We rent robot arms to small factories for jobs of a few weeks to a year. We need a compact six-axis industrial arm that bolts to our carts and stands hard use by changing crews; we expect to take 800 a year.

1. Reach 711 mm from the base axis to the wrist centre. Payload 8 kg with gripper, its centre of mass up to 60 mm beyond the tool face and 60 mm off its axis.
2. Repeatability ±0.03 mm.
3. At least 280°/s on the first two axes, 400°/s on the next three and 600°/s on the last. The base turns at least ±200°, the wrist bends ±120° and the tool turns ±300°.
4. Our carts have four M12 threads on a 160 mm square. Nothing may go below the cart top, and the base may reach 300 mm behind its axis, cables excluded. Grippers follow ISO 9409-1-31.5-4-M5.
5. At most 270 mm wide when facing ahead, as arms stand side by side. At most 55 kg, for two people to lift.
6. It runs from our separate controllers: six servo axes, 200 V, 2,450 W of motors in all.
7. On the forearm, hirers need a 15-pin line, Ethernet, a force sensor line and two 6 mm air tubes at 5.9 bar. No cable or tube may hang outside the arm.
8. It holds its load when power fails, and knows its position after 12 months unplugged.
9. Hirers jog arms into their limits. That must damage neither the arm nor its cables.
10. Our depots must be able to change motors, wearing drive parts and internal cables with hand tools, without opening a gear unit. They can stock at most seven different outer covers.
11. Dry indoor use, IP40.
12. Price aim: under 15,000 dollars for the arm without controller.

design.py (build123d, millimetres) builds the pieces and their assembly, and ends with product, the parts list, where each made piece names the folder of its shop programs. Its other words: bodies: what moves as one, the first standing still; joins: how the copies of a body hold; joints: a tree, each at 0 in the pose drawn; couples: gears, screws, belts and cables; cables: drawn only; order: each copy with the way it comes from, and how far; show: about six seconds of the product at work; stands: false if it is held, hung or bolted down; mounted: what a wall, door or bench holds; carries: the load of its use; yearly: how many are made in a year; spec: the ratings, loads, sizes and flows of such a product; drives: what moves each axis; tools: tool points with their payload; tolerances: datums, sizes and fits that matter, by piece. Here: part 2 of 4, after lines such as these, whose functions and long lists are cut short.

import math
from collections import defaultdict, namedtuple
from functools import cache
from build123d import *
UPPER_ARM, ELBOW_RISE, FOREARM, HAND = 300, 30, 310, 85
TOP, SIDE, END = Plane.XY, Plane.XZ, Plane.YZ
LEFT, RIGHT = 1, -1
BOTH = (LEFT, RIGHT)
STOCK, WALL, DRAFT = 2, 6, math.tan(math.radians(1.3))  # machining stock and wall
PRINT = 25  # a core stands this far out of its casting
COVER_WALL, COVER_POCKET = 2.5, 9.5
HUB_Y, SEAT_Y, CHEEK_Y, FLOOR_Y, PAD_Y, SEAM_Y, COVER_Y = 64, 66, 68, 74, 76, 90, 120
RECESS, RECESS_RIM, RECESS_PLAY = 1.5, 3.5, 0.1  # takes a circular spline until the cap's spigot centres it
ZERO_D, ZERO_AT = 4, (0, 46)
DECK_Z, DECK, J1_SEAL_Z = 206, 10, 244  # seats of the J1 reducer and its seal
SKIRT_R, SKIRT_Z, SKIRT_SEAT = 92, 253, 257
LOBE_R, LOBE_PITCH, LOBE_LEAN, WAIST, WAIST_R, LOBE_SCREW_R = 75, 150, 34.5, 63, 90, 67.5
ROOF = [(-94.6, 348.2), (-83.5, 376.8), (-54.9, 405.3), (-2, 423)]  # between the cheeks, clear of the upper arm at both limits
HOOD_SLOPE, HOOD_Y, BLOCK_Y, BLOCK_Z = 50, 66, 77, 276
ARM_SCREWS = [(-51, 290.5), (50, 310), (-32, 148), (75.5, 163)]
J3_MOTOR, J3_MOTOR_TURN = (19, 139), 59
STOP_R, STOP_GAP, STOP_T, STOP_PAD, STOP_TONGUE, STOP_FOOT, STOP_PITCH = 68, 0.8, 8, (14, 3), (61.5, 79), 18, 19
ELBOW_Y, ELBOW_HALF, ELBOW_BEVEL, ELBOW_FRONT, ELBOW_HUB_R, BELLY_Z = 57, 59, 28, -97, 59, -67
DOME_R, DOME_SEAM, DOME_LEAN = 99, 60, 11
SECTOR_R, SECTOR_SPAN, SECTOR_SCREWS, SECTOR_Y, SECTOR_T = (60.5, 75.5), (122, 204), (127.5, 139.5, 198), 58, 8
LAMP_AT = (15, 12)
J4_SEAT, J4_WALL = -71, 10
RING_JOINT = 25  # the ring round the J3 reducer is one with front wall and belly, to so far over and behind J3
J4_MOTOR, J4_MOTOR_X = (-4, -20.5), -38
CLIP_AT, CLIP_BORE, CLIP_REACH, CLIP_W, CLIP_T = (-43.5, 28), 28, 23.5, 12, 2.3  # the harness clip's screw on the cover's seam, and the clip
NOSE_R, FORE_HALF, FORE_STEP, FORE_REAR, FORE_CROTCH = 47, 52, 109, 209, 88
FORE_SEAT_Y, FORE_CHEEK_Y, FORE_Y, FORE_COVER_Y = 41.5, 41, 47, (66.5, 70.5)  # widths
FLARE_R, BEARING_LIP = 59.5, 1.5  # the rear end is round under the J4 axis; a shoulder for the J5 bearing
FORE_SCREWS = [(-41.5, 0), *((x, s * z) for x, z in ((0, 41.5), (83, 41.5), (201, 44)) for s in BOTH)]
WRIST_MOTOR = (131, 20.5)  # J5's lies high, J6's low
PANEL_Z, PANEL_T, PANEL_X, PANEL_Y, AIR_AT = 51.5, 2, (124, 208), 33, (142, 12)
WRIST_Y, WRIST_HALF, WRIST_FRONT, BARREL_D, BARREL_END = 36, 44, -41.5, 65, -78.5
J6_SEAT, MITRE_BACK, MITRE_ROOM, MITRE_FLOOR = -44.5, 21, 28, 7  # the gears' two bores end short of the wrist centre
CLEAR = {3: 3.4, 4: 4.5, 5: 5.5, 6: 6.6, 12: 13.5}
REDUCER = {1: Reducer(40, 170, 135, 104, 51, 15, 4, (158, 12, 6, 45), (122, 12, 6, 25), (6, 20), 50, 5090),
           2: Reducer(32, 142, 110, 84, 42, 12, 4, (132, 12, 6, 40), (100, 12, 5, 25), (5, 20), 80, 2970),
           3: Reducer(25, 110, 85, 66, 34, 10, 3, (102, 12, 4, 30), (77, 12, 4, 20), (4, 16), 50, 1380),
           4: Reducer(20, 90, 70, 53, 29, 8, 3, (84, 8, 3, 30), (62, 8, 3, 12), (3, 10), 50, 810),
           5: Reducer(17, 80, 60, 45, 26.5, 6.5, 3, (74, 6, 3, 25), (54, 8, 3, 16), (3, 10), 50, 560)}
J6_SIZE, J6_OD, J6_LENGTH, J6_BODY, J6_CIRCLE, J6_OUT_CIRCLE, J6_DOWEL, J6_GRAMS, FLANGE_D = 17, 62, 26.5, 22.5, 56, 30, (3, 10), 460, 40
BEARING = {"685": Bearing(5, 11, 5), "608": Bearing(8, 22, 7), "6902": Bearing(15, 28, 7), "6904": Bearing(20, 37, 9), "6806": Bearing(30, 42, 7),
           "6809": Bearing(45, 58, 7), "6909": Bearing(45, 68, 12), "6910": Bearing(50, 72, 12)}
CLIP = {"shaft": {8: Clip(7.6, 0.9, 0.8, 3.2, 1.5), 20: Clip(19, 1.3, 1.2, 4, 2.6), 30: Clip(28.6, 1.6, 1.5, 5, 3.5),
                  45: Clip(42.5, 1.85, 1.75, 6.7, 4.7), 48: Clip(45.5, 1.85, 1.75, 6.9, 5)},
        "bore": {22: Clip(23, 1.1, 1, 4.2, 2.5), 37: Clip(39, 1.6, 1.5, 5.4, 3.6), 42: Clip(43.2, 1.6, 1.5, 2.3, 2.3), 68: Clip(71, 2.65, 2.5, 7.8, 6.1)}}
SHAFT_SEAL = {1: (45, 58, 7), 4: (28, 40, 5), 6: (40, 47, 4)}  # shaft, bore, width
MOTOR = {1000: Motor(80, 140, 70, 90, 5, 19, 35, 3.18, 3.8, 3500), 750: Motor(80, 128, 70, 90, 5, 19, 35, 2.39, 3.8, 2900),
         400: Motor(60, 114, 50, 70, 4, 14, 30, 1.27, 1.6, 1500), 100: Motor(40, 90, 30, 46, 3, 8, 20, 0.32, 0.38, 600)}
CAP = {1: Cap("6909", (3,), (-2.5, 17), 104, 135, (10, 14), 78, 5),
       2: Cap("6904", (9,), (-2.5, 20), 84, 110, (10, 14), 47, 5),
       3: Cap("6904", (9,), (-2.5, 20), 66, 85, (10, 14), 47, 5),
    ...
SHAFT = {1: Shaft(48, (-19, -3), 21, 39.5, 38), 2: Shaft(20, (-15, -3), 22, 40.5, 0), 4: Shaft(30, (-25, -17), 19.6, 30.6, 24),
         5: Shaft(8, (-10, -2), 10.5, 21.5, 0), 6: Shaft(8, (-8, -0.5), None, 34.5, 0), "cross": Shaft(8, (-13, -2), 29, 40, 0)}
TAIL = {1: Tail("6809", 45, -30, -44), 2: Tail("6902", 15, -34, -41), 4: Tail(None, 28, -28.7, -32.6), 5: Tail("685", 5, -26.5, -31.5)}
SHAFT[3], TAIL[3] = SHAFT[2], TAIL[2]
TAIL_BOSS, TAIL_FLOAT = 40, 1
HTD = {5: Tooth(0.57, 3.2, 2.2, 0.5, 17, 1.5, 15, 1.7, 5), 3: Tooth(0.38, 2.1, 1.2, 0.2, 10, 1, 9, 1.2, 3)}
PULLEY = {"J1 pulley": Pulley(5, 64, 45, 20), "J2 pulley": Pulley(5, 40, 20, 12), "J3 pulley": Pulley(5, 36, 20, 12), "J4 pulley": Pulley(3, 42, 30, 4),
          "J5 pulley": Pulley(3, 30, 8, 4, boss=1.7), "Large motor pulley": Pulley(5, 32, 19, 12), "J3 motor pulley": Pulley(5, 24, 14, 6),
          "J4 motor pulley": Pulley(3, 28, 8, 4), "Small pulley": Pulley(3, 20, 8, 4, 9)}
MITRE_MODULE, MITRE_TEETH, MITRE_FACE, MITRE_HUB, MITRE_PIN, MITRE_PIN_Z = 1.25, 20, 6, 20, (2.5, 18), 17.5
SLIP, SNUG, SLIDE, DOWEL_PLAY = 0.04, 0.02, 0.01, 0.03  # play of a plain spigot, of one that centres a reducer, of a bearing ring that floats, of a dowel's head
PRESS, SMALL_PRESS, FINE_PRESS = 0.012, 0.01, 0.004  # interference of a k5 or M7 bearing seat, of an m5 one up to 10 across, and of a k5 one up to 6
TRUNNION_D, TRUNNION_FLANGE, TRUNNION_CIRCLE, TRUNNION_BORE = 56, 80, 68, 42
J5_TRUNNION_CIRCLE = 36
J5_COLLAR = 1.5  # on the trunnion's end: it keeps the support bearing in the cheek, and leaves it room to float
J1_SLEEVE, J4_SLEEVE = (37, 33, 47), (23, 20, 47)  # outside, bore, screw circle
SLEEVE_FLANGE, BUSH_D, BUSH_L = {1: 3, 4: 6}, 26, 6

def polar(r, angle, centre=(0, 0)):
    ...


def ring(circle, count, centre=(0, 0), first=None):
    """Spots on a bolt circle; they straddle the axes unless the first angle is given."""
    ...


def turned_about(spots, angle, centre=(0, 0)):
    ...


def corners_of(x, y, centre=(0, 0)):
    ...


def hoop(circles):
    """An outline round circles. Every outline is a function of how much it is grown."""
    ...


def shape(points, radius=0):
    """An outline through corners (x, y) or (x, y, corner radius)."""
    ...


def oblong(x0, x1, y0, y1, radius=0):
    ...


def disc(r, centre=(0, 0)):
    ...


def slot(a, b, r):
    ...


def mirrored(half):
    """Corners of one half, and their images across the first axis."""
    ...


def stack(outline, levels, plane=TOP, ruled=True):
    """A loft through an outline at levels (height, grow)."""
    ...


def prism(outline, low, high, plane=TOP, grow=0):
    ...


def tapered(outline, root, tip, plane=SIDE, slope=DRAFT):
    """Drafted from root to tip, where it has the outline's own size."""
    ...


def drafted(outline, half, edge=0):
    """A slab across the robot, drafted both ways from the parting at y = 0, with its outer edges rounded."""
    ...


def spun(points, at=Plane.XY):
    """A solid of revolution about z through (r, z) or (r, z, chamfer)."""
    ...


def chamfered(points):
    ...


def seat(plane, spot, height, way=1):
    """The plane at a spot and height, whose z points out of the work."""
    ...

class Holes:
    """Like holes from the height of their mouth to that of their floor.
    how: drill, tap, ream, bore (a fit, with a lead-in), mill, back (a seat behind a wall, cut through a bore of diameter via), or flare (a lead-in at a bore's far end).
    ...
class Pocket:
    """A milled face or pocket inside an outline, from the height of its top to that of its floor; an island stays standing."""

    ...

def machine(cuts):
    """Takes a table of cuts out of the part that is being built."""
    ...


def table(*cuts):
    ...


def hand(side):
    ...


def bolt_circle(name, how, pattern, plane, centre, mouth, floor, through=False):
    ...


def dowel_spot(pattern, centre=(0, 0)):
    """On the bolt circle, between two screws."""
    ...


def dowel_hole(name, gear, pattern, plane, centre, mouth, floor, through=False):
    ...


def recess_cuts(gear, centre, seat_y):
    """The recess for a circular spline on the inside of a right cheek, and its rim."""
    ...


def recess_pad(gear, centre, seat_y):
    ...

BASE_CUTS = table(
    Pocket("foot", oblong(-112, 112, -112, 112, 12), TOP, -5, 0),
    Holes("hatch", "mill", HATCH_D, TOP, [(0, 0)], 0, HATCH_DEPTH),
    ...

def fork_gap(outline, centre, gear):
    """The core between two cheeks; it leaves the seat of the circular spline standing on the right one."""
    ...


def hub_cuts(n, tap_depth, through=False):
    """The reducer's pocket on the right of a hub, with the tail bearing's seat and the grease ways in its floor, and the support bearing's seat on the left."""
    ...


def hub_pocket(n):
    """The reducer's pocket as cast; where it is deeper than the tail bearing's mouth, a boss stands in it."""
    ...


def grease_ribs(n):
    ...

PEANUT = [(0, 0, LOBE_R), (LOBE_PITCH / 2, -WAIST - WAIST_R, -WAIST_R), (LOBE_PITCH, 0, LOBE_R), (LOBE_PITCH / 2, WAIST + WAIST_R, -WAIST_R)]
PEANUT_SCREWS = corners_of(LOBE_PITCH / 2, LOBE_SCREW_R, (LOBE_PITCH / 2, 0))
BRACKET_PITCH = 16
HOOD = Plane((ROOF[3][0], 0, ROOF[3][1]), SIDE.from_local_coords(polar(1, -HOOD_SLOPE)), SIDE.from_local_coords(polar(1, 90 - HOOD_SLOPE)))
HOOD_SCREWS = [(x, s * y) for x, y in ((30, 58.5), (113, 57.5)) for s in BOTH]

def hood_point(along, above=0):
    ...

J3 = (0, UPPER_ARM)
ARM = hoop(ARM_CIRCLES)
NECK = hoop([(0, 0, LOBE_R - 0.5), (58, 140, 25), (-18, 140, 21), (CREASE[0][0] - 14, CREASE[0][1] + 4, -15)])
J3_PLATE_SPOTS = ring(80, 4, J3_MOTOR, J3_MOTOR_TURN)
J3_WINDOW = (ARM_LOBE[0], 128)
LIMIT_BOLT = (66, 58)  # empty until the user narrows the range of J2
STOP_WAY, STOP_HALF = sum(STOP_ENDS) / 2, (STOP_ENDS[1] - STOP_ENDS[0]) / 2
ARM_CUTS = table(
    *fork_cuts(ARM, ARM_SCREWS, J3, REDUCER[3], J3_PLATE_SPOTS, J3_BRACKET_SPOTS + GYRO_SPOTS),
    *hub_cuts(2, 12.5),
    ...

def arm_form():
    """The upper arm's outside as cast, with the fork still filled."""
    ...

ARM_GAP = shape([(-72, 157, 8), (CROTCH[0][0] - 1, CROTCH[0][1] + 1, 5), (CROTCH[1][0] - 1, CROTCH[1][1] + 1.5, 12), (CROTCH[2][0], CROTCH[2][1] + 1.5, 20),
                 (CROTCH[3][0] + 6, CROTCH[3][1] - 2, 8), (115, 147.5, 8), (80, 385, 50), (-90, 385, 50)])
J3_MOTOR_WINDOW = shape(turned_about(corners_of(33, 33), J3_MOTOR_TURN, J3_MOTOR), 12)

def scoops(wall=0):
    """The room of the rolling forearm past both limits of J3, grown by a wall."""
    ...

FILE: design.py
@cache
def arm_cores():
    """The gap of the fork; and hub, neck and motor room with their windows."""
    web, support = SEAT_Y - REDUCER[2].length, BEARING["6910"]
    with BuildPart() as core:
        add(prism(ARM, -CHEEK_Y, CHEEK_Y, SIDE, -WALL))
        add(prism(shape([(-37, 60), (-37, 155), (-16, 190), (6, 190), (90, 139), (90, 60)], 6), -80, 80, SIDE), mode=Mode.INTERSECT)
        add(drafted(lambda grow=0: NECK(grow + 10 * DRAFT - WALL), HUB_Y - 10))
        add([prism(shape([(6, 190), (90, 139), (90, 200)]), -80, 80, SIDE), *scoops(WALL - 2), *grease_ribs(2)], mode=Mode.SUBTRACT)
        add(spun([(0, web - WALL), (54, web - WALL), (58, web - 18), (LOBE_R + 2, web - 18), (LOBE_R + 2, 80), (0, 80)], seat(SIDE, (0, 0), 0, RIGHT)) & prism(disc(LOBE_R + 1.5), -HUB_Y, HUB_Y, SIDE), mode=Mode.SUBTRACT)
        add(tapered(disc(support.od / 2 + 7), HUB_Y, HUB_Y - support.width - 4, slope=0.2), mode=Mode.SUBTRACT)
        add(prism(disc(10, LIMIT_BOLT), HUB_Y - 22, HUB_Y, SIDE), mode=Mode.SUBTRACT)
        add([prism(disc(6, spot), RIGHT * (PAD_Y - 15), RIGHT * PAD_Y, SIDE) for spot in J3_PLATE_SPOTS], mode=Mode.SUBTRACT)
        add(prism(disc(support.od / 2 - 3), 30, HUB_Y + PRINT, SIDE))
        add(prism(J3_MOTOR_WINDOW, RIGHT * 45, RIGHT * (SEAM_Y + 12), SIDE))
        add(prism(disc(32, J3_WINDOW), 45, SEAM_Y + 12, SIDE))
    with BuildPart() as gap:
        add([fork_gap(ARM_GAP, J3, REDUCER[3]), *scoops()])
        add([prism(disc(d / 2 - STOCK, J3), s * 55, s * (SEAM_Y + 12), SIDE) for s, d in ((LEFT, TRUNNION_D), (RIGHT, REDUCER[3].pilot))])
        add([prism(disc(6, spot), RIGHT * (PAD_Y - 15), RIGHT * PAD_Y, SIDE) for spot in J3_PLATE_SPOTS[:1]], mode=Mode.SUBTRACT)
    return [core.part, gap.part]


@cache
def make_upper_arm():
    with BuildPart() as arm:
        add(arm_form())
        add(arm_cores(), mode=Mode.SUBTRACT)
        machine(ARM_CUTS)
    return arm.part


# ================================================================ elbow
J4 = (0, ELBOW_RISE)
ELBOW_TOP = ELBOW_RISE + ELBOW_HALF
# The rear cover's seam: x runs across the robot, y up
DOME = Plane(SIDE.from_local_coords(polar(DOME_SEAM, DOME_LEAN)), (0, 1, 0), SIDE.from_local_coords(polar(1, DOME_LEAN)))
DOME_SCREWS = [(s * x, y) for x, y in ((39, 54), (27, -65)) for s in BOTH]
J4_PLATE_SPOTS = [(-34, J4_MOTOR[1] + z) for z in (-8, 12)]
USER_PADS = corners_of(16.5, 16.5, (-29, 0))
OCTAGON = shape([(x, ELBOW_RISE + z, r) for x, z, r in mirrored([(ELBOW_Y, ELBOW_HALF - ELBOW_BEVEL, 4), (ELBOW_Y - ELBOW_BEVEL, ELBOW_HALF - 0.7, 8), (0, ELBOW_HALF, 0),
                 (ELBOW_BEVEL - ELBOW_Y, ELBOW_HALF - 0.7, 8), (-ELBOW_Y, ELBOW_HALF - ELBOW_BEVEL, 4)])])


def sector(grow=0):
    """The outline of the J3 stop sector."""
    (r0, r1), (a0, a1) = (SECTOR_R[0] - grow, SECTOR_R[1] + grow), (SECTOR_SPAN[0] - grow, SECTOR_SPAN[1] + grow)
    arc = lambda r, a, b: Edge.make_three_point_arc(polar(r, a), polar(r, (a + b) / 2), polar(r, b))
    face = Face(Wire([arc(r1, a0, a1), Edge.make_line(polar(r1, a1), polar(r0, a1)), arc(r0, a1, a0), Edge.make_line(polar(r0, a0), polar(r1, a0))]))
    return face.fillet_2d(2 + max(grow, 0) * 2.7, face.vertices()).outer_wire()


SECTOR_SPOTS = [polar(STOP_R, a) for a in SECTOR_SCREWS]
ELBOW_CUTS = table(
    *hub_cuts(3, 8.5, True),
    Pocket("sector seat", disc(SECTOR_R[1] + 18), SIDE, HUB_Y + 1, SECTOR_Y, island=disc(ELBOW_HUB_R)),
    Holes("upper sector screws", "tap", 5, SIDE, SECTOR_SPOTS[:2], SECTOR_Y, SECTOR_Y - 8.5, True),
    Holes("lower sector screw", "tap", 5, SIDE, SECTOR_SPOTS[2:], SECTOR_Y, SECTOR_Y - 9.5),
    Pocket("front face", oblong(-72, 72, -48, 104, 12), END, ELBOW_FRONT - 4, ELBOW_FRONT),
    Holes("seal seat", "bore", REDUCER[4].od + 2, END, [J4], ELBOW_FRONT, J4_SEAT - 8),
    Holes("J4 reducer seat", "bore", REDUCER[4].od, END, [J4], J4_SEAT - 8, J4_SEAT),
    Holes("J4 cap bore", "mill", CAP[4].neck + 1, END, [J4], J4_SEAT, J4_SEAT + CAP[4].ends[1] - CAP[4].faces[1] + 0.5, True),
    bolt_circle("J4 ring screws", "tap", REDUCER[4].outer, END, J4, J4_SEAT, J4_SEAT + 8),
    dowel_hole("J4 ring dowel", REDUCER[4], REDUCER[4].outer, END, J4, J4_SEAT, J4_SEAT + 4.5),
    Holes("motor pads", "mill", 21, END, J4_PLATE_SPOTS, J4_MOTOR_X, J4_MOTOR_X - 3),
    Holes("motor screws", "tap", 4, END, J4_PLATE_SPOTS, J4_MOTOR_X - 3, J4_MOTOR_X - 12),
    Pocket("cover seam", oblong(-72, 72, -100, 100, 12), DOME, 5, 0),
    Holes("cover screws", "tap", 4, DOME, DOME_SCREWS, 0, -10.5),
    Holes("clip screw", "tap", 4, DOME, [CLIP_AT], 0, -9),
    Holes("J4 zero hole", "ream", ZERO_D, TOP, [(ELBOW_FRONT + 9, 20)], ELBOW_TOP, ELBOW_TOP - 5),
    Holes("user pads", "mill", 16, TOP, USER_PADS, ELBOW_TOP + 4, ELBOW_TOP + 1.5),
    Holes("user holes", "tap", 5, TOP, USER_PADS, ELBOW_TOP + 1.5, ELBOW_TOP - 6.5),
    Holes("lamp seat", "mill", 20, TOP, [LAMP_AT], ELBOW_TOP + 1, ELBOW_TOP - 1),
    Holes("lamp hole", "tap", 8, TOP, [LAMP_AT], ELBOW_TOP - 1, ELBOW_TOP - 12.5, True))


def dome(grow=0):
    """The elbow's back, a barrel about J3 with bevelled flanks."""
    profile = shape(mirrored([(20, ELBOW_Y + 0.9), (75, ELBOW_Y - 0.8, 14), (DOME_R, 27, 16)]))
    return Solid.revolve(Face(profile(grow)), 360, Axis.Y)


@cache
def elbow_form():
    """The elbow's outside, as cast."""
    front = ELBOW_FRONT - STOCK
    with BuildPart() as form:
        add(dome() & drafted(shape([(-69, 20), (-69, -29.5), (-32, BELLY_Z + 1, 25), (100, BELLY_Z + 1), (100, 20)]), ELBOW_Y + 2))
        add(prism(OCTAGON, front - 2, 80, END) & drafted(oblong(front, 75, -50, 110), ELBOW_Y + 2))
        add(tapered(sector, 0, SECTOR_Y + STOCK))
        add(drafted(disc(ELBOW_HUB_R), HUB_Y))
        add([tapered(disc(5, spot), ELBOW_TOP - 3, ELBOW_TOP + 3, TOP, 0.3) for spot in USER_PADS])
        beyond = shape([(-90, STOCK), (0, STOCK + 1.4), (90, STOCK), (90, 80), (-90, 80)])
        add(prism(beyond, -120, 120, Plane(DOME.origin, DOME.x_dir, -DOME.y_dir)), mode=Mode.SUBTRACT)
        add(hub_pocket(3), mode=Mode.SUBTRACT)
    return form.part


@cache
def elbow_cores():
    """The motor room, with prints out of the rear, the J4 seat and the support bearing."""
    web, support, wall = SEAT_Y - REDUCER[3].length, BEARING["6910"], J4_SEAT + J4_WALL
    with BuildPart() as core:
        add(dome(-WALL) & prism(shape([(wall, 20), (wall, -30), (-29, BELLY_Z + 5.5, 20), (100, BELLY_Z + 5.5), (100, 20)]), -70, 70, SIDE))
        add(prism(OCTAGON, wall, 80, END, -5.5))
        add(prism(disc(30), -50, 50, SIDE))
        add(prism(oblong(-90, 90, -120, 120), 4, 80, DOME), mode=Mode.SUBTRACT)
        add(spun([(0, web - WALL), (43, web - WALL), (45, web - 8), (REDUCER[3].od / 2 + 6, web - 8), (REDUCER[3].od / 2 + 6, 80), (0, 80)], seat(SIDE, (0, 0), 0, RIGHT)), mode=Mode.SUBTRACT)
        add(prism(oblong(wall - 5, RING_JOINT, BELLY_Z, RING_JOINT), RIGHT * (web - 8), RIGHT * 80, SIDE) - prism(disc(REDUCER[3].od / 2), -90, 90, SIDE), mode=Mode.SUBTRACT)
        add(tapered(disc(support.od / 2 + 6), HUB_Y, HUB_Y - support.width - 4, slope=0.2), mode=Mode.SUBTRACT)
        add(prism(oblong(-60, -28, J4_PLATE_SPOTS[0][1] - 14, J4_PLATE_SPOTS[1][1] + 6, 5), wall - 5, J4_MOTOR_X - 6, END), mode=Mode.SUBTRACT)
        add([prism(disc(5.5, spot), wall - 5, J4_MOTOR_X - 3 + STOCK, END) for spot in J4_PLATE_SPOTS], mode=Mode.SUBTRACT)
        add([prism(slot(spot, (spot[0] * 1.25, spot[1] * 1.25), 5.5), -18, 10, DOME) for spot in DOME_SCREWS], mode=Mode.SUBTRACT)
        add(tapered(disc(7.5, LAMP_AT), ELBOW_TOP, ELBOW_TOP - 12, TOP, 0.1), mode=Mode.SUBTRACT)
        add([tapered(disc(6, spot), ELBOW_TOP, ELBOW_TOP - 12, TOP, 0.1) for spot in USER_PADS], mode=Mode.SUBTRACT)
        add([tapered(disc(TAIL_BOSS / 2 - 1), RIGHT * web, RIGHT * (web - 12.5), slope=0.2), *grease_ribs(3)], mode=Mode.SUBTRACT)
        add(prism(oblong(-42, 20, -48, 45, 10), -10, PRINT, DOME))
        add(prism(slot(CLIP_AT, (-ELBOW_Y, CLIP_AT[1]), 5.5), -14, 10, DOME), mode=Mode.SUBTRACT)
        add(prism(disc(support.od / 2 - 3), 30, HUB_Y + PRINT, SIDE))
        add(spun([(0, ELBOW_FRONT - PRINT), (REDUCER[4].od / 2 - STOCK, ELBOW_FRONT - PRINT), (REDUCER[4].od / 2 - STOCK, J4_SEAT - STOCK),
                  (CAP[4].neck / 2 - STOCK, J4_SEAT - STOCK), (CAP[4].neck / 2 - STOCK, wall + 1), (0, wall + 1)], seat(END, J4, 0)))
    return [core.part]


@cache
def make_elbow():
    with BuildPart() as elbow:
        add(elbow_form())
        add(elbow_cores(), mode=Mode.SUBTRACT)
        machine(ELBOW_CUTS)
    return elbow.part


# ================================================================ forearm
def fore_outline(rear, flare=0):
    """Round nose, a ramp up to the motor room, and the rear end; the casting flares there, underneath."""
    ramp = [(FORE_STEP - 22, NOSE_R + 40, -40), (FORE_STEP + 4, FORE_HALF - 20, 20)]
    end = [(rear - 4, FORE_HALF - 4, 4)]
    low = [(FORE_REAR - 22, -FORE_HALF - 20, -20), (rear - 3, 3 - FORE_HALF - flare, 3)] if flare else [(x, -z, r) for x, z, r in end]
    return hoop([(0, 0, NOSE_R), *((x, -z, r) for x, z, r in ramp), *low, *end, *ramp[::-1]])


PLATE_40_SLOTS = [(-29, 0), (30, 11), (30, -11)]
PANEL_OPENING = oblong(131, 200, -24, 24, 6)
PANEL_SCREWS = [(x, s * 29) for x in (130, 168, 202) for s in BOTH]
FRONT_PLATE_SCREWS = corners_of(22, 41)
J5_BUFFERS = [(0, s * 41) for s in BOTH]  # the wrist's nose meets them 2 degrees past J5's limits
FRONT_OPENING, FRONT_WALL = (37, 35), 8  # half width and half height; the front plate laps it all round
J4_FACE, J4_BACK = FORE_REAR - 2, FORE_REAR - 8
J4_PORTS = ring(J4_SLEEVE[2], 2, first=45)  # grease in and out, reached through the user panel's opening
J5_ZERO_AT, J5_LIP_Y = polar(38, 135), FORE_Y - BEARING["6809"].width - BEARING_LIP
FORE_CUTS = table(
    *(cut for s in BOTH for cut in (
        Pocket(f"{hand(s)} face", oblong(-60, FORE_REAR + 16, -72, 66, 12), SIDE, s * (FORE_Y + 3), s * FORE_Y),
        Holes(f"{hand(s)} cover screws", "tap", 4, SIDE, FORE_SCREWS[:5], s * FORE_Y, s * (FORE_CHEEK_Y - 0.5), True),
        Holes(f"{hand(s)} rear cover screws", "tap", 4, SIDE, FORE_SCREWS[5:], s * FORE_Y, s * (FORE_Y - 9)),
        Holes(f"{hand(s)} motor screws", "tap", 4, SIDE, turned_about(PLATE_40_SLOTS, 0, (WRIST_MOTOR[0], -s * WRIST_MOTOR[1])), s * FORE_Y, s * (FORE_CHEEK_Y - 0.5), True))),
    Holes("cap bore", "bore", REDUCER[5].pilot, SIDE, [(0, 0)], RIGHT * FORE_Y, RIGHT * (FORE_SEAT_Y - RECESS - STOCK - 0.5), True),
    *recess_cuts(REDUCER[5], (0, 0), FORE_SEAT_Y),
    bolt_circle("spline screws", "drill", REDUCER[5].inner, SIDE, (0, 0), RIGHT * FORE_Y, RIGHT * FORE_SEAT_Y, True),
    dowel_hole("spline dowel", REDUCER[5], REDUCER[5].inner, SIDE, (0, 0), RIGHT * FORE_Y, RIGHT * FORE_SEAT_Y, True),
    Holes("bearing seat", "bore", BEARING["6809"].od - PRESS, SIDE, [(0, 0)], FORE_Y, FORE_Y - BEARING["6809"].width),
    Holes("inner face", "back", 70, SIDE, [(0, 0)], J5_LIP_Y, J5_LIP_Y - STOCK - 1, via=BEARING["6809"].od - 1 - 2 * STOCK),
    Holes("cheek zero hole", "ream", ZERO_D, SIDE, [J5_ZERO_AT], FORE_Y, FORE_CHEEK_Y - 0.5, True),
    Pocket("rear face", oblong(-62, 62, -74, 68, 12), END, FORE_REAR + 4, FORE_REAR),
    Holes("J4 spline seat", "bore", REDUCER[4].spline_d, END, [(0, 0)], FORE_REAR, J4_FACE),
    Holes("seal bore", "bore", SHAFT_SEAL[4][1], END, [(0, 0)], J4_FACE, J4_BACK - STOCK - 0.5, True),
    Holes("screw seat", "back", 69, END, [(0, 0)], J4_BACK, J4_BACK - STOCK - 1, via=SHAFT_SEAL[4][1]),
    bolt_circle("J4 spline screws", "drill", REDUCER[4].inner, END, (0, 0), J4_FACE, J4_BACK, True),
    dowel_hole("J4 spline dowel", REDUCER[4], REDUCER[4].inner, END, (0, 0), J4_FACE, J4_BACK, True),
    Holes("sleeve screws", "tap", 3, END, ring(J4_SLEEVE[2], 4, first=0), J4_FACE, J4_BACK, True),
    Holes("grease ports", "tap", 4, END, J4_PORTS, J4_FACE, J4_BACK, True),
    Holes("J4 zero hole", "ream", ZERO_D, TOP, [(FORE_REAR - 5, PANEL_Y + 5)], FORE_HALF + 0.5, FORE_HALF - 2.5),
    Pocket("panel seat", oblong(PANEL_X[0] - 1, FORE_REAR + 15, -PANEL_Y - 1, PANEL_Y + 1, 7), TOP, FORE_HALF + 2, PANEL_Z),
    Holes("panel screws", "tap", 3, TOP, PANEL_SCREWS, PANEL_Z, PANEL_Z - 7),
    Holes("front plate screws", "tap", 3, END, FRONT_PLATE_SCREWS, FORE_CROTCH, FORE_CROTCH + 8.5, True),
    Holes("J5 buffers", "tap", 5, END, J5_BUFFERS, FORE_CROTCH, FORE_CROTCH + 8.5, True))


@cache
def forearm_form():
    """The forearm's outside as cast, with the fork still filled."""
    with BuildPart() as form:
        add(drafted(fore_outline(FORE_REAR + STOCK, 6), FORE_Y + STOCK))
        add([prism(oblong(-60, 60, -FORE_HALF - 10, 0), FORE_REAR - 40, FORE_REAR + 10, END) - prism(disc(FLARE_R), 0, 2 * FORE_REAR, END)], mode=Mode.SUBTRACT)
        add(drafted(fore_outline(FORE_REAR + STOCK), FORE_Y + STOCK))
    return form.part


FORE_GAP = oblong(-NOSE_R - PRINT, FORE_CROTCH, -NOSE_R - PRINT, NOSE_R + PRINT, 10)
FORE_WINDOWS = [oblong(WRIST_MOTOR[0] - 23, WRIST_MOTOR[0] + 23, -42.5, 42.5, 5), oblong(169, 194, -30, 30, 8)]  # motors, cables


@cache
def forearm_cores():
    """The gap of the fork and the motor room, with its windows."""
    inside, wall = FORE_HALF - 5.5, FORE_CROTCH + FRONT_WALL
    with BuildPart() as core:
        add(prism(FORE_GAP, -FORE_CHEEK_Y, FORE_CHEEK_Y, SIDE))
        add(prism(shape(corners_of(*FRONT_OPENING), 3), FORE_CROTCH - 1, wall + 1, END))
        add(prism(shape(mirrored([(wall, 42), (FORE_STEP + 4, inside, 10), (193, inside), (J4_BACK + 1, 38)]), 2), -FORE_CHEEK_Y, FORE_CHEEK_Y, SIDE))
        add([recess_pad(REDUCER[5], (0, 0), FORE_SEAT_Y), tapered(disc(32), FORE_CHEEK_Y + 1, J5_LIP_Y - STOCK, slope=0.3)], mode=Mode.SUBTRACT)
        add(prism(disc(33.9), J4_BACK - STOCK, FORE_REAR, END), mode=Mode.SUBTRACT)
        add([prism(slot(spot, (spot[0], spot[1] * 1.4), 4.5), PANEL_Z - 10.5, FORE_HALF) for spot in PANEL_SCREWS[2:]], mode=Mode.SUBTRACT)
        add([prism(window, -FORE_Y - PRINT, FORE_Y + PRINT, SIDE) for window in FORE_WINDOWS])
        add([prism(disc(d / 2 - STOCK), s * 20, s * (FORE_Y + PRINT), SIDE) for s, d in ((LEFT, BEARING["6809"].od - 1), (RIGHT, REDUCER[5].pilot))])
        add(prism(PANEL_OPENING, 40, FORE_HALF + PRINT))
        add(prism(disc(SHAFT_SEAL[4][1] / 2 - STOCK), J4_BACK - 10, FORE_REAR + PRINT, END))
    return [core.part]


@cache
def make_forearm():
    with BuildPart() as forearm:
        add(forearm_form())
        add(forearm_cores(), mode=Mode.SUBTRACT)
        machine(FORE_CUTS)
    return forearm.part


# ================================================================ wrist housing and user panel, milled from the block
WRIST_BLOCK = ((WRIST_FRONT - 1.5, -WRIST_Y - 2, -WRIST_HALF - 1), (WRIST_HALF + 2, WRIST_Y + 2, WRIST_HALF + 1))
WRIST_OUTLINE = hoop([(J6_SEAT - 10, WRIST_HALF, 0), (J6_SEAT - 10, -WRIST_HALF, 0), (0, 0, WRIST_HALF)])
J5_FLOOR = FORE_SEAT_Y - REDUCER[5].length
J6_DOWEL_WAY = -126
J6_SCREWS, J6_DOWEL_SPOT = [polar(J6_CIRCLE / 2, s * a) for a in (54, 90, 162) for s in BOTH], polar(J6_CIRCLE / 2, J6_DOWEL_WAY)
J5_PORT, J5_FEED_Z, MITRE_PORT = (-8, 9), 17.5, (-10, -3)  # grease in from the top and out underneath
WRIST_CUTS = table(
    *(cut for s in BOTH for cut in (
        Pocket(f"{hand(s)} face", oblong(-60, 58, -57, 57, 12), SIDE, s * (WRIST_Y + 2), s * WRIST_Y),
        Pocket(f"{hand(s)} outline", oblong(-52, 60, -66, 66, 11), SIDE, s * WRIST_Y, -s * 0.5, island=WRIST_OUTLINE))),
    Holes("reducer seat", "bore", REDUCER[5].od, SIDE, [(0, 0)], RIGHT * WRIST_Y, RIGHT * J5_FLOOR),
    Holes("tail seat", "bore", BEARING[TAIL[5].bearing].od + SLIDE, SIDE, [(0, 0)], RIGHT * J5_FLOOR, RIGHT * (J5_FLOOR - BEARING[TAIL[5].bearing].width - TAIL_FLOAT)),
    bolt_circle("ring screws", "tap", REDUCER[5].outer, SIDE, (0, 0), RIGHT * J5_FLOOR, RIGHT * (J5_FLOOR - 8)),
    dowel_hole("ring dowel", REDUCER[5], REDUCER[5].outer, SIDE, (0, 0), RIGHT * J5_FLOOR, RIGHT * (J5_FLOOR - REDUCER[5].dowel[1] / 2 - 0.5)),
    Holes("grease feeds", "drill", 3, SIDE, [(J5_PORT[0], s * J5_FEED_Z) for s in BOTH], RIGHT * J5_FLOOR, RIGHT * J5_PORT[1]),
    Holes("trunnion bore", "bore", MITRE_ROOM, SIDE, [(0, 0)], WRIST_Y, MITRE_FLOOR),
    Holes("trunnion screws", "tap", 3, SIDE, ring(J5_TRUNNION_CIRCLE, 4), WRIST_Y, WRIST_Y - 7),
    Holes("hub zero hole", "ream", ZERO_D, SIDE, [J5_ZERO_AT], WRIST_Y, WRIST_Y - 5),
    Holes("J6 seat", "mill", 130, END, [(0, 0)], WRIST_FRONT - 1.5, WRIST_FRONT),
    Holes("cap bore", "bore", MITRE_ROOM, END, [(0, 0)], WRIST_FRONT, -MITRE_FLOOR),
    Holes("J6 screws", "tap", 3, END, J6_SCREWS, WRIST_FRONT, WRIST_FRONT + 5.8, drilled=6.7),
    Holes("J6 dowel", "ream", J6_DOWEL[0], END, [J6_DOWEL_SPOT], WRIST_FRONT, WRIST_FRONT + 4.5),
    *(Holes(f"{room} grease {name}", "tap", 4, TOP, [spot], s * WRIST_HALF, s * (WRIST_HALF - 6), drilled=WRIST_HALF - end)
      for room, spot, end in (("J5", J5_PORT, J5_FEED_Z - 0.5), ("gear", MITRE_PORT, MITRE_ROOM / 2 - 1)) for name, s in (("inlet", 1), ("outlet", -1))),
    Holes("user screws", "tap", 4, TOP, [(-34, 0), (-20, 0)], -WRIST_HALF, -WRIST_HALF + 9.5))


def block(corners):
    (x0, y0, z0), (x1, y1, z1) = corners
    return prism(oblong(x0, x1, y0, y1), z0, z1)


@cache
def make_wrist_housing():
    with BuildPart() as wrist:
        add(block(WRIST_BLOCK))
        machine(WRIST_CUTS)
    return wrist.part


PANEL_TOP, WEDGE_Y = PANEL_Z + PANEL_T, 24
WEDGE = [(176.7, PANEL_TOP), (183.3, 68.5), (PANEL_X[1], 58.5)]  # it leans so that a plug's hood passes over the air elbows
CLAMP_HOLE = (190, 60.5)  # in each flank of the wedge, for the user's cable clamp
PANEL_BLOCK = ((PANEL_X[0] - 2, -PANEL_Y - 2, 40), (PANEL_X[1] + 2, PANEL_Y + 2, 70))
PANEL = oblong(*PANEL_X, -PANEL_Y, PANEL_Y, 6)
WEDGE_WAY = (Vector(WEDGE[1]) - Vector(WEDGE[0])).normalized()
WEDGE_FACE = Plane(SIDE.from_local_coords((Vector(WEDGE[0]) + Vector(WEDGE[1])) / 2), (0, 1, 0), (-WEDGE_WAY.Y, 0, WEDGE_WAY.X))
AIR_RIB, AIR_PORT_Z = (AIR_AT[0] - 6, AIR_AT[0] + 7.5, 41.5), 46.2
AIR_SPOTS = [(AIR_AT[0], s * AIR_AT[1]) for s in BOTH]
DSUB_CUTOUT, DSUB_SCREWS = oblong(-14.4, 14.4, -5.7, 5.7, 2.5), [(s * 16.65, 0) for s in BOTH]  # IEC 60807 shell size A, whose rear shell is 27.5 x 10.7
PANEL_CUTS = table(
    Pocket("rib face", oblong(110, 222, -47, 47, 12), TOP, PANEL_BLOCK[0][2], AIR_RIB[2]),
    Pocket("underside", oblong(110, 222, -47, 47, 12), TOP, AIR_RIB[2], PANEL_Z, island=oblong(*AIR_RIB[:2], -20, 20, 3)),
    Pocket("outline", oblong(110, 222, -47, 47, 12), TOP, PANEL_Z, PANEL_TOP + 0.5, island=PANEL),
    Pocket("cable room", oblong(183, 198, -13, 13, 3.5), TOP, PANEL_Z, PANEL_Z + 7.5),
    Holes("screws", "drill", CLEAR[3], TOP, PANEL_SCREWS, PANEL_Z, PANEL_TOP + 0.5, True),
    Pocket("top", oblong(110, 224, -47, 47, 12), TOP, PANEL_BLOCK[1][2], PANEL_TOP, island=oblong(WEDGE[0][0], PANEL_X[1], -WEDGE_Y, WEDGE_Y, 0.5)),
    Holes("air outlets", "tap", 5, TOP, AIR_SPOTS, PANEL_TOP, PANEL_TOP - 6),
    Pocket("wedge face", oblong(-36, 36, -14, 8.2, 0), WEDGE_FACE, 8, 0),
    Pocket("D-sub", DSUB_CUTOUT, WEDGE_FACE, 0, -11),
    Holes("D-sub screws", "tap", 3, WEDGE_FACE, DSUB_SCREWS, 0, -6.5),
    Pocket("wedge top", oblong(-8, 44, -36, 36, 8), Plane(SIDE.from_local_coords(WEDGE[1]), SIDE.from_local_coords(Vector(WEDGE[2]) - Vector(WEDGE[1])),
                                                          (WEDGE[1][1] - WEDGE[2][1], 0, WEDGE[2][0] - WEDGE[1][0])), 12, 0),
    Holes("air inlets", "tap", 5, END, [(y, AIR_PORT_Z) for _, y in AIR_SPOTS], AIR_RIB[1], AIR_RIB[1] - 5.5),
    *(Holes(f"{hand(s)} clamp hole", "tap", 3, SIDE, [CLAMP_HOLE], s * WEDGE_Y, s * (WEDGE_Y - 4)) for s in BOTH))


@cache
def make_user_panel():
    with BuildPart() as panel:
        add(block(PANEL_BLOCK))
        machine(PANEL_CUTS)
    return panel.part


# ================================================================ moulded covers: each lies on its seam (z = 0), outside up
def crown(height, reach, inset=0):
    """Levels (height, grow) of a cover's edge, which rolls over from its skirt into a flat top."""
    fine = [(math.sin(t) ** 0.8, 1 - math.cos(t) ** 0.62) for t in (k * math.radians(84) / 200 for k in range(201))]
    fine = [((height - inset) * h / fine[-1][0], -inset - (reach - inset) * w / fine[-1][1] - 0.035 * height * h) for h, w in fine]
    run = [0]
    for a, b in zip(fine, fine[1:]):
        run.append(run[-1] + math.dist(a, b))
    return [min(zip(fine, run), key=lambda p: abs(p[1] - run[-1] * k / 9))[0] for k in range(10)]


def screw_pockets(screws, grow=0, low=COVER_WALL + 0.5, high=45):
    """The pockets of a cover's screws (spot, angle at which the pocket opens)."""
    return [stack(slot(spot, polar(22, angle, spot), COVER_POCKET / 2 + grow), [(low, 0), (high, (high - low) * 0.03)]) for spot, angle in screws]


def cover_forms(outside, inside, screws):
    """What the cavity and the core of the mould give: the cover's outside, and its room with the pins for the screws."""
    pins = [stack(disc(CLEAR[4] / 2, spot), [(-1, 0.1), (COVER_WALL + 0.5, 0)]) for spot, _ in screws]
    return outside.cut(*screw_pockets(screws)), [inside.cut(*screw_pockets(screws, COVER_WALL - 0.3, -2)), *pins]


def shell_of(forms):
    with BuildPart() as cover:
        add(forms[0])
        add(forms[1], mode=Mode.SUBTRACT)
    return cover.part


def oval_forms(outline, screws):
    height = COVER_Y - SEAM_Y
    return cover_forms(stack(outline, crown(height, 30), ruled=False), stack(outline, crown(height, 30, COVER_WALL), ruled=False), screws)


@cache
def shoulder_cover_forms():
    return oval_forms(hoop(PEANUT), [(spot, math.copysign(90, spot[1])) for spot in PEANUT_SCREWS])


@cache
def make_shoulder_cover():
    return shell_of(shoulder_cover_forms())


@cache
def arm_cover_forms(side):
    outside, room = oval_forms(ARM, list(zip(ARM_SCREWS, (190, 10, 180, 2))))
    return (outside, room) if side == LEFT else (outside.mirror(Plane.YZ), [solid.mirror(Plane.YZ) for solid in room])


@cache
def make_left_arm_cover():
    return shell_of(arm_cover_forms(LEFT))


@cache
def make_right_arm_cover():
    with BuildPart() as cover:
        add(make_left_arm_cover())
        mirror(about=Plane.YZ, mode=Mode.REPLACE)
    return cover.part


SCOOP_Z, SCOOP_FLOOR, SCOOP_SLOPE = 7, 8.5, 11

SCOOP_STEP = Plane((FORE_STEP - 1, 0, SCOOP_FLOOR), (0, 1, 0), SIDE.from_local_coords(polar(1, -SCOOP_SLOPE)))  # square to the scoop's floor
SOCKET_AT, SOCKET_D = (21, 6.8), 8  # on the step: across and up


def fore_cover_body(inset):
    """A flat front that ramps up to the bevelled motor room, less the scoop before the socket."""
    low, high = (y - FORE_Y for y in FORE_COVER_Y)
    rear, lengthwise = FORE_REAR - 0.5, Plane.XZ
    with BuildPart() as body:
        add(stack(fore_outline(rear), [(0, -inset), (high + 1, -inset - 0.9)]))
        add(prism(shape([(-60, -5), (rear + 5, -5), (rear + 5, 3), (rear - 13, high, 6), (FORE_STEP - 1, high, 8), (FORE_STEP - 30, low, 50), (-60, low)]), -70, 70, lengthwise, -inset), mode=Mode.INTERSECT)
        add(prism(shape([(-FORE_HALF - 3, -5), (FORE_HALF + 3, -5), (FORE_HALF + 3, 5), (33, high + 0.6, 6), (-33, high + 0.6, 6), (-FORE_HALF - 3, 5)]), -70, 230, END, -inset), mode=Mode.INTERSECT)
        bevel = [(NOSE_R + 3, low - 7 - inset * 1.4), (NOSE_R + 3, 50), (NOSE_R - 27, low + 23 - inset * 1.4)]
        add(spun(bevel) & prism(oblong(-70, 0, -70, 70), 0, 60), mode=Mode.SUBTRACT)
        for s in BOTH:
            add(prism(shape([(s * y, z) for y, z in bevel]), 0, FORE_STEP - 26, END), mode=Mode.SUBTRACT)
        foot = SCOOP_STEP.origin.X, SCOOP_FLOOR
        ramp = prism(shape([polar(110, 180 - SCOOP_SLOPE, foot), (*foot, 1.5), polar(30, 90 - SCOOP_SLOPE, foot)]), -70, 70, lengthwise, inset)
        add(ramp & prism(shape([(SCOOP_Z + 4, 4), (65, 4), (65, 40), (SCOOP_Z - 3, 40)]), 0, 130, END, inset), mode=Mode.SUBTRACT)
    return body.part


@cache
def forearm_cover_forms():
    return cover_forms(fore_cover_body(0), fore_cover_body(COVER_WALL), [(spot, math.copysign(45 if spot[0] > 150 else 90, spot[1]) if spot[1] else 180) for spot in FORE_SCREWS])


FORE_COVER_CUTS = table(Holes("socket", "drill", SOCKET_D + 0.2, SCOOP_STEP, [SOCKET_AT], 0, COVER_WALL + 0.5, True))


@cache
def make_forearm_cover():
    with BuildPart() as cover:
        add(shell_of(forearm_cover_forms()))
        machine(FORE_COVER_CUTS)
    return cover.part


def hood_body(inset):
    """The shoulder's centre cover: a sloping top and an upright back, with bevelled flanks."""
    top, back = (8, 429), (SKIRT_R + 1, 359)
    foot = (SKIRT_R + 1, ROOF[3][1] - (SKIRT_R + 1 - ROOF[3][0]) * math.tan(math.radians(HOOD_SLOPE)))
    side = shape([hood_point(0.5, -8), (foot[0], foot[1] - 15), (*back, 6), (*top, 4)])
    slope = Plane(SIDE.from_local_coords(back), (0, 1, 0), SIDE.from_local_coords((back[0] - top[0], back[1] - top[1])))
    with BuildPart() as body:
        add(stack(oblong(-20, 170, -HOOD_Y, HOOD_Y), [(0, -inset), (60, -inset - 2)], HOOD))
        add(prism(side, -80, 80, SIDE, -inset), mode=Mode.INTERSECT)
        add(prism(shape(mirrored([(-40, 80), (58, 80), (SKIRT_R + 5, 38)])), 250, 450, TOP, -inset), mode=Mode.INTERSECT)
        add(prism(shape([(-52, 2), (52, 2), (76, -17), (76, -90), (-76, -90), (-76, -17)]), -150, 100, slope, -inset), mode=Mode.INTERSECT)
    return HOOD.to_local_coords(body.part)


@cache
def centre_cover_forms():
    return cover_forms(hood_body(0), hood_body(COVER_WALL), [(spot, math.copysign(90 if spot[0] < 60 else 60, spot[1])) for spot in HOOD_SCREWS])


@cache
def make_centre_cover():
    return shell_of(centre_cover_forms())


@cache
def elbow_cover_forms():
    outside, inside = (DOME.to_local_coords(dome(-inset) & prism(oblong(-90, 90, -120, 120), 0, 80, DOME)) for inset in (0, COVER_WALL))
    return cover_forms(outside, inside, [(spot, math.degrees(math.atan2(spot[1], spot[0] * 1.4))) for spot in DOME_SCREWS])


@cache
def make_elbow_cover():
    return shell_of(elbow_cover_forms())


# ================================================================ turned pieces: a section (r, z, chamfer) and a table of later cuts
def turned(section, cuts=None):
    with BuildPart() as piece:
        with BuildSketch(Plane.XZ):
            with BuildLine():
                Polyline(*chamfered(section), close=True)
            make_face()
        revolve(axis=Axis.Z)
        machine(cuts or {})
    return piece.part


def groove(r, to, z0, z1):
    return [(r, z0), (to, z0), (to, z1), (r, z1)]


def shoulder_d(bearing, share):
    """A shoulder that touches one ring only: 0.27 of the way out for the inner, 0.65 for the outer."""
    return round(bearing.bore + share * (bearing.od - bearing.bore), 1)


def clip_groove(clip, r, middle, way=1):
    return groove(r, clip.groove / 2, middle - way * clip.width / 2, middle + way * clip.width / 2)


def bearing_ends(n):
    """Where the bearings in cap n start and end."""
    return CAP[n].starts[0], CAP[n].starts[-1] + BEARING[CAP[n].bearing].width


def from_collar(n):
    """The way from a shaft's collar to its bearings; J6's collar lies behind its gear."""
    return -1 if n == 6 else 1


def bore_clips(n):
    """The middles of the circlips in cap n: one before a single bearing, or two between a pair, where the shims lie on the gear's side."""
    cap, bearing = CAP[n], BEARING[CAP[n].bearing]
    half = CLIP["bore"][bearing.od].t / 2
    if len(cap.starts) == 1:
        return [cap.starts[0] - half]
    return [cap.starts[0] + bearing.width + half + cap.shim * (from_collar(n) > 0), cap.starts[1] - half - cap.shim * (from_collar(n) < 0)]


O_RING, O_GROOVE = 1.5, (2, 1.15)  # cord; width and depth of its groove
FACE_RING, FACE_GROOVE = 1, (1.35, 0.75)  # the same in the faces of the reducers


def o_ring_land(n):
    """The diameter of cap n that carries its O-ring."""
    return (CAP[n].spigot if CAP[n].o_ring < CAP[n].faces[0] else CAP[n].neck) - SNUG


def cap_section(n):
    cap, bearing, end = CAP[n], BEARING[CAP[n].bearing], bearing_ends(n)[1]
    (tip, top), (under, over) = cap.ends, cap.faces
    r, rim, bore, lip = (cap.spigot - SNUG) / 2, (cap.flange - SNUG * (n in (4, "cross"))) / 2, (bearing.od + SLIDE) / 2, shoulder_d(bearing, 0.65) / 2

    def land(radius, z0, z1):
        return groove(radius, radius - O_GROOVE[1], cap.o_ring - O_GROOVE[0] / 2, cap.o_ring + O_GROOVE[0] / 2) if cap.o_ring and z0 < cap.o_ring < z1 else []
    neck = cap.neck and (cap.neck - SNUG * (n == 6)) / 2
    boss = [(neck, over), *land(neck, over, top), (neck, top, 0.5)] if neck else []
    mouth = [(lip, top, 0.3), (lip, end), (bore, end)] if len(cap.starts) == 1 else [(bore, top, 0.3)]
    collar = shoulder_d(BEARING["6809"], 0.27) / 2
    edge = [(rim, over - J5_COLLAR), (collar, over - J5_COLLAR, 0.2), (collar, over, 0.3)] if n == "cross" else [(rim, over, 0.5)]
    return [(bore, tip, 0.3), (r, tip, 0.5), *land(r, tip, under), (r, under), (rim, under, 0.5), *edge, *boss, *mouth,
            *(point for middle in bore_clips(n)[::-1] for point in clip_groove(CLIP["bore"][bearing.od], bore, middle, -1))]


TRUNNION_HEADS = 7  # the J5 trunnion's screws are sunk so deep


@cache
def cap_cuts(n):
    under, top = CAP[n].faces
    if n == "cross":
        spots = ring(J5_TRUNNION_CIRCLE, 4)
        return table(Holes("heads", "mill", 6, TOP, spots, top, top - TRUNNION_HEADS), Holes("screws", "drill", CLEAR[3], TOP, spots, top - TRUNNION_HEADS, under, True),
                     Holes("jacking threads", "tap", 3, TOP, ring(J5_TRUNNION_CIRCLE, 2), top, under, True))
    if n == 6:
        return table(Holes("screws", "drill", CLEAR[3], TOP, [*J6_SCREWS, J6_DOWEL_SPOT], top, under, True))
    if n == 4:
        return table(Holes("screws", "drill", CLEAR[3], TOP, [*ring(*REDUCER[4].outer[:2]), dowel_spot(REDUCER[4].outer)], top, under, True))
    circle, count, thread, _ = REDUCER[n].inner  # J5's belt runs over them, so they are countersunk
    return table(Holes("screws", "drill", CLEAR[thread], TOP, ring(circle, count), top, under, True, sink=6.9 * (n == 5)))


@cache
def make_bearing_cap(n):
    return turned(cap_section(n), cap_cuts(n))


def flat_depth(d):
    return 0.5 if d < 12 else 0.7 if d == 30 else 1


def seat_end(n):
    """Where the wave generator's seat ends, beyond its circlip."""
    clip = CLIP["shaft"][SHAFT[n].seat_d]
    return TAIL[n].shoulder if n in (1, 4) else SHAFT[n].seat[0] - clip.width - 1.5


def press_on(d):
    """The interference of a seat on a shaft."""
    return PRESS if d > 10 else SMALL_PRESS if d > 6 else FINE_PRESS


def tail_section(n):
    """From the end of the tail to the wave generator's seat. The tail is ground; the shoulder behind it passes the flat in the wave generator's bore."""
    tail, seat_d = TAIL[n], SHAFT[n].seat_d
    r = (tail.d + press_on(tail.d) * bool(tail.bearing)) / 2
    step = min(shoulder_d(BEARING[tail.bearing], 0.27), seat_d - 2 * flat_depth(seat_d) - 0.2) / 2 if seat_end(n) > tail.shoulder else 0
    return [(r, tail.end, 0.8 if n in SHAFT_SEAL else 0.4), (r, tail.shoulder), *[(step, tail.shoulder), (step, seat_end(n))] * bool(step)]


def shaft_section(n):
    shaft, bearing, (start, end) = SHAFT[n], BEARING[CAP[n].bearing], bearing_ends(n)
    r, seat_r, collar, inside, lead = bearing.bore / 2, shaft.seat_d / 2, shoulder_d(bearing, 0.27) / 2, shaft.bore / 2, 0.3 * bool(shaft.bore)
    tight, seat_clip, clip = press_on(bearing.bore) / 2, CLIP["shaft"][shaft.seat_d], CLIP["shaft"][bearing.bore]
    if n == "cross":
        nose = [(r, shaft.seat[0], 0.5), (r, shaft.seat[1])]
    else:
        grooved = clip_groove(seat_clip, seat_r, shaft.seat[0] - seat_clip.t / 2)
        nose = [*(tail_section(n) if n in TAIL else []), (seat_r, seat_end(n), 0.3), *grooved[:3], (seat_r + tight, grooved[3][1]), (seat_r + tight, end if n == 6 else shaft.seat[1])]
    if n == 6:
        gear = -J6_SEAT - MITRE_BACK
        rest = [(collar, end), (collar, gear), (r, gear)]
    else:
        grooved = clip_groove(clip, r, end + clip.t / 2)
        rest = [(collar, shaft.seat[1]), (collar, start), (r + tight, start), (r + tight, grooved[0][1]), *grooved[1:]]
    return [(inside, nose[0][1], lead), *nose, *rest, (r, shaft.end, 0.5), (inside, shaft.end, lead)]


def radial(angle):
    """A plane whose z points away from the axis at that angle, and whose x runs along it."""
    return Plane((0, 0, 0), (0, 0, 1), (*polar(1, angle), 0))


@cache
def shaft_cuts(n):
    """A flat for the wave generator, two for the pulley's set screws, and a cross hole for a mitre gear's pin."""
    shaft, d = SHAFT[n], BEARING[CAP[n].bearing].bore
    flat = lambda name, angle, size, z0, z1: Pocket(name, oblong(z0, z1, -16, 16), radial(angle), size / 2 + 0.1, size / 2 - flat_depth(size))
    pin = {6: -J6_SEAT - MITRE_PIN_Z, "cross": shaft.seat[1] - MITRE_BACK + MITRE_PIN_Z}.get(n)
    return table(*([flat("seat flat", 0, shaft.seat_d, seat_end(n) - 8, shaft.seat[1] - 1)] if n != "cross" else []),
                 *(flat(f"{name} flat", angle, d, shaft.pulley + 1, shaft.end + 8) for name, angle in (("first", 0), ("second", 90)) if shaft.pulley),
                 *([Holes("pin hole", "drill", MITRE_PIN[0], radial(0), [(pin, 0)], d / 2, -d / 2, True)] if pin else []))


@cache
def make_input_shaft(n):
    return turned(shaft_section(n), shaft_cuts(n))


def pulley_radius(name):
    pulley = PULLEY[name]
    return round(pulley.pitch * pulley.teeth / math.tau - HTD[pulley.pitch].line, 2)


def pulley_section(name):
    """One rim; its mate's rim lies on the other edge of the belt."""
    pulley, r = PULLEY[name], pulley_radius(name)
    tooth = HTD[pulley.pitch]
    rim, top = round(r + tooth.back + 0.8, 1), tooth.rim + tooth.width
    foot = [(pulley.bore / 2, -pulley.boss, 0.3), (pulley.bore / 2 + 2, -pulley.boss, 0.2), (pulley.bore / 2 + 2, 0)] if pulley.boss else [(pulley.bore / 2, 0, 0.3)]
    return [*foot, (rim, 0, 0.2), (rim, tooth.rim, 0.3), (r, tooth.rim), (r, top, 0.3), (pulley.bore / 2, top, 0.3)]


@cache
def pulley_cuts(name):
    pulley, r = PULLEY[name], pulley_radius(name)
    tooth = HTD[pulley.pitch]
    inside = math.sqrt((pulley.bore / 2) ** 2 - (tooth.thread / 2) ** 2) - 0.1
    return table(*(Holes(f"set screw {a}", "tap", tooth.thread, radial(a), [(tooth.rim + tooth.width / 2, 0)], r, inside, True) for a in (0, 90)))


def groove_flank(name):
    """Half of the groove on +x: the centres of its root and of the tip's round, and where that round meets the root and the land."""
    tooth, r = HTD[PULLEY[name].pitch], pulley_radius(name)
    root, out, between = r - tooth.depth + tooth.groove / 2, r - tooth.tip, tooth.groove / 2 + tooth.tip
    way = math.degrees(math.acos((root ** 2 + out ** 2 - between ** 2) / (2 * root * out)))
    tip = polar(out, way)
    return (root, 0), tip, polar(tooth.groove / 2, math.degrees(math.atan2(tip[1], tip[0] - root)), (root, 0)), polar(r, way)


@cache
def make_pulley(name):
    pulley, r = PULLEY[name], pulley_radius(name)
    tooth, (_, _, flank, land) = HTD[pulley.pitch], groove_flank(name)
    with BuildSketch() as groove:
        with BuildLine():
            ThreePointArc(flank, (r - tooth.depth, 0), (flank[0], -flank[1]))
            for s in BOTH:
                RadiusArc((flank[0], s * flank[1]), (land[0], s * land[1]), -s * tooth.tip)
            Polyline(*mirrored([land, (r + 1, land[1])]))
        make_face()
    with BuildPart() as wheel:
        add(turned(pulley_section(name)))
        with BuildSketch(Plane.XY.offset(tooth.rim)):
            with PolarLocations(0, pulley.teeth, pulley.phase):
                add(groove.sketch)
        extrude(amount=tooth.width, mode=Mode.SUBTRACT)
        machine(pulley_cuts(name))
    return wheel.part


# The support bearings are pressed into the hubs and float on their trunnions, so they don't fight the reducers' bearings
TRUNNION_REACH, TRUNNION_SEAT = PAD_Y - HUB_Y + BEARING["6910"].width, BEARING["6910"].bore - SNUG
TRUNNION = [(TRUNNION_BORE / 2, -TRUNNION_REACH, 1.5), (TRUNNION_SEAT / 2, -TRUNNION_REACH, 0.8), (TRUNNION_SEAT / 2, HUB_Y - PAD_Y + 1),
            ((TRUNNION_D - SLIP) / 2, HUB_Y - PAD_Y + 1, 0.5), ((TRUNNION_D - SLIP) / 2, 0), (TRUNNION_FLANGE / 2, 0, 0.5), (TRUNNION_FLANGE / 2, 4, 0.5), (TRUNNION_BORE / 2, 4, 3)]
TRUNNION_CUTS = table(Holes("screws", "drill", CLEAR[4], TOP, ring(TRUNNION_CIRCLE, 4), 4, 0, True), Holes("jacking threads", "tap", 4, TOP, ring(TRUNNION_CIRCLE, 2), 4, 0, True))


@cache
def make_trunnion():
    return turned(TRUNNION, TRUNNION_CUTS)


def sleeve_section(n):
    """The flange lies on z = 0; J1's tube hangs from it, J4's passes through the wall that it is screwed to. A shaft seal keeps the grease from each."""
    (outside, bore, circle), t = (v / 2 for v in (J1_SLEEVE if n == 1 else J4_SLEEVE)), SLEEVE_FLANGE[n]
    if n == 1:
        return [(bore, -9, 0.6), (outside - 0.1, -9, 0.5), *groove(outside - 0.1, circle + 4, 0, t), (outside - 0.1, 97, 0.5), (bore, 97, 0.6)]
    pilot, deep = SHAFT_SEAL[4][1] / 2 - 0.1, J4_FACE - J4_BACK - SHAFT_SEAL[4][2]
    return [(bore, -69, 0.5), (outside, -69, 0.4), (outside, -deep), (pilot, -deep, 0.5), (pilot, 0), (circle + 4, 0), (circle + 4, t, 0.4),
            (BUSH_D / 2, t, 0.5), (BUSH_D / 2, t - BUSH_L), (bore, t - BUSH_L, 0.5)]


@cache
def sleeve_cuts(n):
    return table(Holes("screws", "drill", CLEAR[3], TOP, ring(J1_SLEEVE[2], 3) if n == 1 else ring(J4_SLEEVE[2], 4, first=0), SLEEVE_FLANGE[n], 0, True),
                 *([Holes("over the grease ports", "drill", CLEAR[4], TOP, [(x, -y) for x, y in J4_PORTS], SLEEVE_FLANGE[n], 0, True)] if n == 4 else []))


@cache
def make_cable_sleeve(n):
    return turned(sleeve_section(n), sleeve_cuts(n))


# The nose is a sleeve over the J6 reducer and holds its seal; the cap alone centres the reducer. z runs from the reducer's face toward J5
NOSE_ROOT, NOSE_END, NOSE_BORE, NOSE_HEADS = WRIST_FRONT - J6_SEAT - 0.3, BARREL_END - J6_SEAT, (J6_OD + SLIP) / 2, 7
NOSE_SEAL_Z = NOSE_END + SHAFT_SEAL[6][2] + 0.5
NOSE = [(SHAFT_SEAL[6][1] / 2, NOSE_END, 0.3), (BARREL_D / 2, NOSE_END, 0.7), (BARREL_D / 2, NOSE_ROOT, 0.3), (NOSE_BORE, NOSE_ROOT, 0.5), (NOSE_BORE, -J6_BODY),
        (FLANGE_D / 2 + 2, -J6_BODY), (FLANGE_D / 2 + 2, NOSE_SEAL_Z), (SHAFT_SEAL[6][1] / 2, NOSE_SEAL_Z)]
NOSE_CUTS = table(Holes("heads", "mill", 6, TOP, J6_SCREWS, NOSE_END, NOSE_END + NOSE_HEADS), Holes("screws", "drill", CLEAR[3], TOP, J6_SCREWS, NOSE_END + NOSE_HEADS, -J6_BODY, True),
                  Holes("grease outlet", "tap", 4, radial(122), [(-25.5, 0)], BARREL_D / 2, FLANGE_D / 2 + 1.8, True),
                  Holes("J6 zero hole", "ream", ZERO_D, radial(180), [(-29, 0)], BARREL_D / 2, BARREL_D / 2 - 4))


@cache
def make_wrist_nose():
    return turned(NOSE, NOSE_CUTS)


@cache
def make_j1_seal():
    """A moulded lip that rubs on the reducer's outer ring, with a pilot in the column's bore; drawn free."""
    pilot, lip, top = BASE_CUTS["seal seat"].d / 2, REDUCER[1].od / 2 - 0.7, SKIRT_Z - J1_SEAL_Z - 1
    return turned([(pilot - 3, 0), (pilot + 0.3, 0), (pilot + 0.4, top), (lip, top), (lip + 0.1, top - 1), (pilot - 3.1, top - 2.5)])


@cache
def make_j4_seal():
    """A moulded lip that rubs on the circular spline, with a pilot in the elbow's bore; drawn free."""
    pilot, lip = REDUCER[4].od / 2 + 1, REDUCER[4].spline_d / 2 - 1
    return turned([(pilot - 0.8, -4), (pilot + 0.2, -4), (pilot + 0.3, 0), (pilot + 7.9, 0), (pilot + 8, 3.2), (lip, 3.2), (lip + 0.1, 2), (pilot - 0.9, 0.5)])


# Tool face to ISO 9409-1-31.5-4-M5: recess 20 H7, pin hole 5 H7, outside 40 h8. That stands 6.5 out of the nose, for tools that centre over it
FLANGE_T, FLANGE_RECESS, FLANGE_CIRCLE, FLANGE_PILOT = HAND + J6_SEAT - J6_LENGTH, 20, 31.5, 12
FLANGE_WEB = 4  # under the heads of its screws
FLANGE = [(0, -2), ((FLANGE_PILOT - SLIP) / 2, -2, 0.4), ((FLANGE_PILOT - SLIP) / 2, 0), (FLANGE_D / 2, 0, 0.3), (FLANGE_D / 2, FLANGE_T, 0.6),
          (FLANGE_RECESS / 2, FLANGE_T, 0.5), (FLANGE_RECESS / 2, FLANGE_T - 6), (0, FLANGE_T - 6)]
FLANGE_SCREWS = [polar(J6_OUT_CIRCLE / 2, a + s * 15) for a in (90, 180, 270) for s in BOTH]
FLANGE_CUTS = table(Holes("heads", "mill", 6, TOP, FLANGE_SCREWS, FLANGE_T, FLANGE_WEB), Holes("screws", "drill", CLEAR[3], TOP, FLANGE_SCREWS, FLANGE_WEB, 0, True),
                    Holes("tool screws", "tap", 5, TOP, ring(FLANGE_CIRCLE, 4), FLANGE_T, 0, True), Holes("pin", "ream", 5, TOP, [(FLANGE_CIRCLE / 2, 0)], FLANGE_T, 0, True),
                    Holes("grease inlet", "tap", 4, TOP, [(0, 0)], FLANGE_T - 6, -2, True))


@cache
def make_tool_flange():
    return turned(FLANGE, FLANGE_CUTS)


# ================================================================ laser-cut pieces: outline, thickness, cut-outs, and holes drilled afterwards
Plate = namedtuple("Plate", "outline t cutouts cuts")
SLOT_TRAVEL, STANDOFF_D = 2, 4.2
GLANDS, AIR_INLETS, SOCKETS, DSUB_AT = [(-52, 106), (-52, 67)], [(36, 28), (60, 28)], [(s * 62, 204) for s in BOTH], (66, 165)  # across and up
BOARD_AT, BOARD_SIZE, BOARD_HOLES, BOARD_T = (161, -25), (70, 56), corners_of(31, 24), 1.6
HOLDER_AT, HOLDER_HOLES = (161, 32), [(s * 18, 0) for s in BOTH]
GYRO_SIZE, EARTH_STUD = (26, 42), (-52, 28)
BASE_BRACKET = (26, 0)
BASE_BRACKET_SPOTS = [(BASE_BRACKET[0], s * BRACKET_PITCH / 2) for s in BOTH]
J3_BELT_WAY = math.degrees(math.atan2(J3[1] - J3_MOTOR[1], J3[0] - J3_MOTOR[0]))


def discs(d, spots):
    return [disc(d / 2, spot) for spot in spots]


def motor_plate(watts, outline, t, slots, thread, way=0):
    """A plate that the motor is screwed to, with slots along the belt to tension it."""
    motor = MOTOR[watts]
    cutouts = [disc(motor.pilot / 2 + 0.2), *(slot(polar(-SLOT_TRAVEL, way, spot), polar(SLOT_TRAVEL, way, spot), CLEAR[thread] / 2) for spot in slots)]
    return Plate(outline, t, cutouts, table(Holes("motor screws", "tap", motor.thread, TOP, ring(motor.circle, 4), t, 0, True)))


def stop_flank(along):
    """Half the width of the J3 stop's tongue; the pad on it faces the sector's end squarely."""
    return along * math.tan(math.radians(STOP_HALF)) - STOP_PAD[1] / math.cos(math.radians(STOP_HALF))
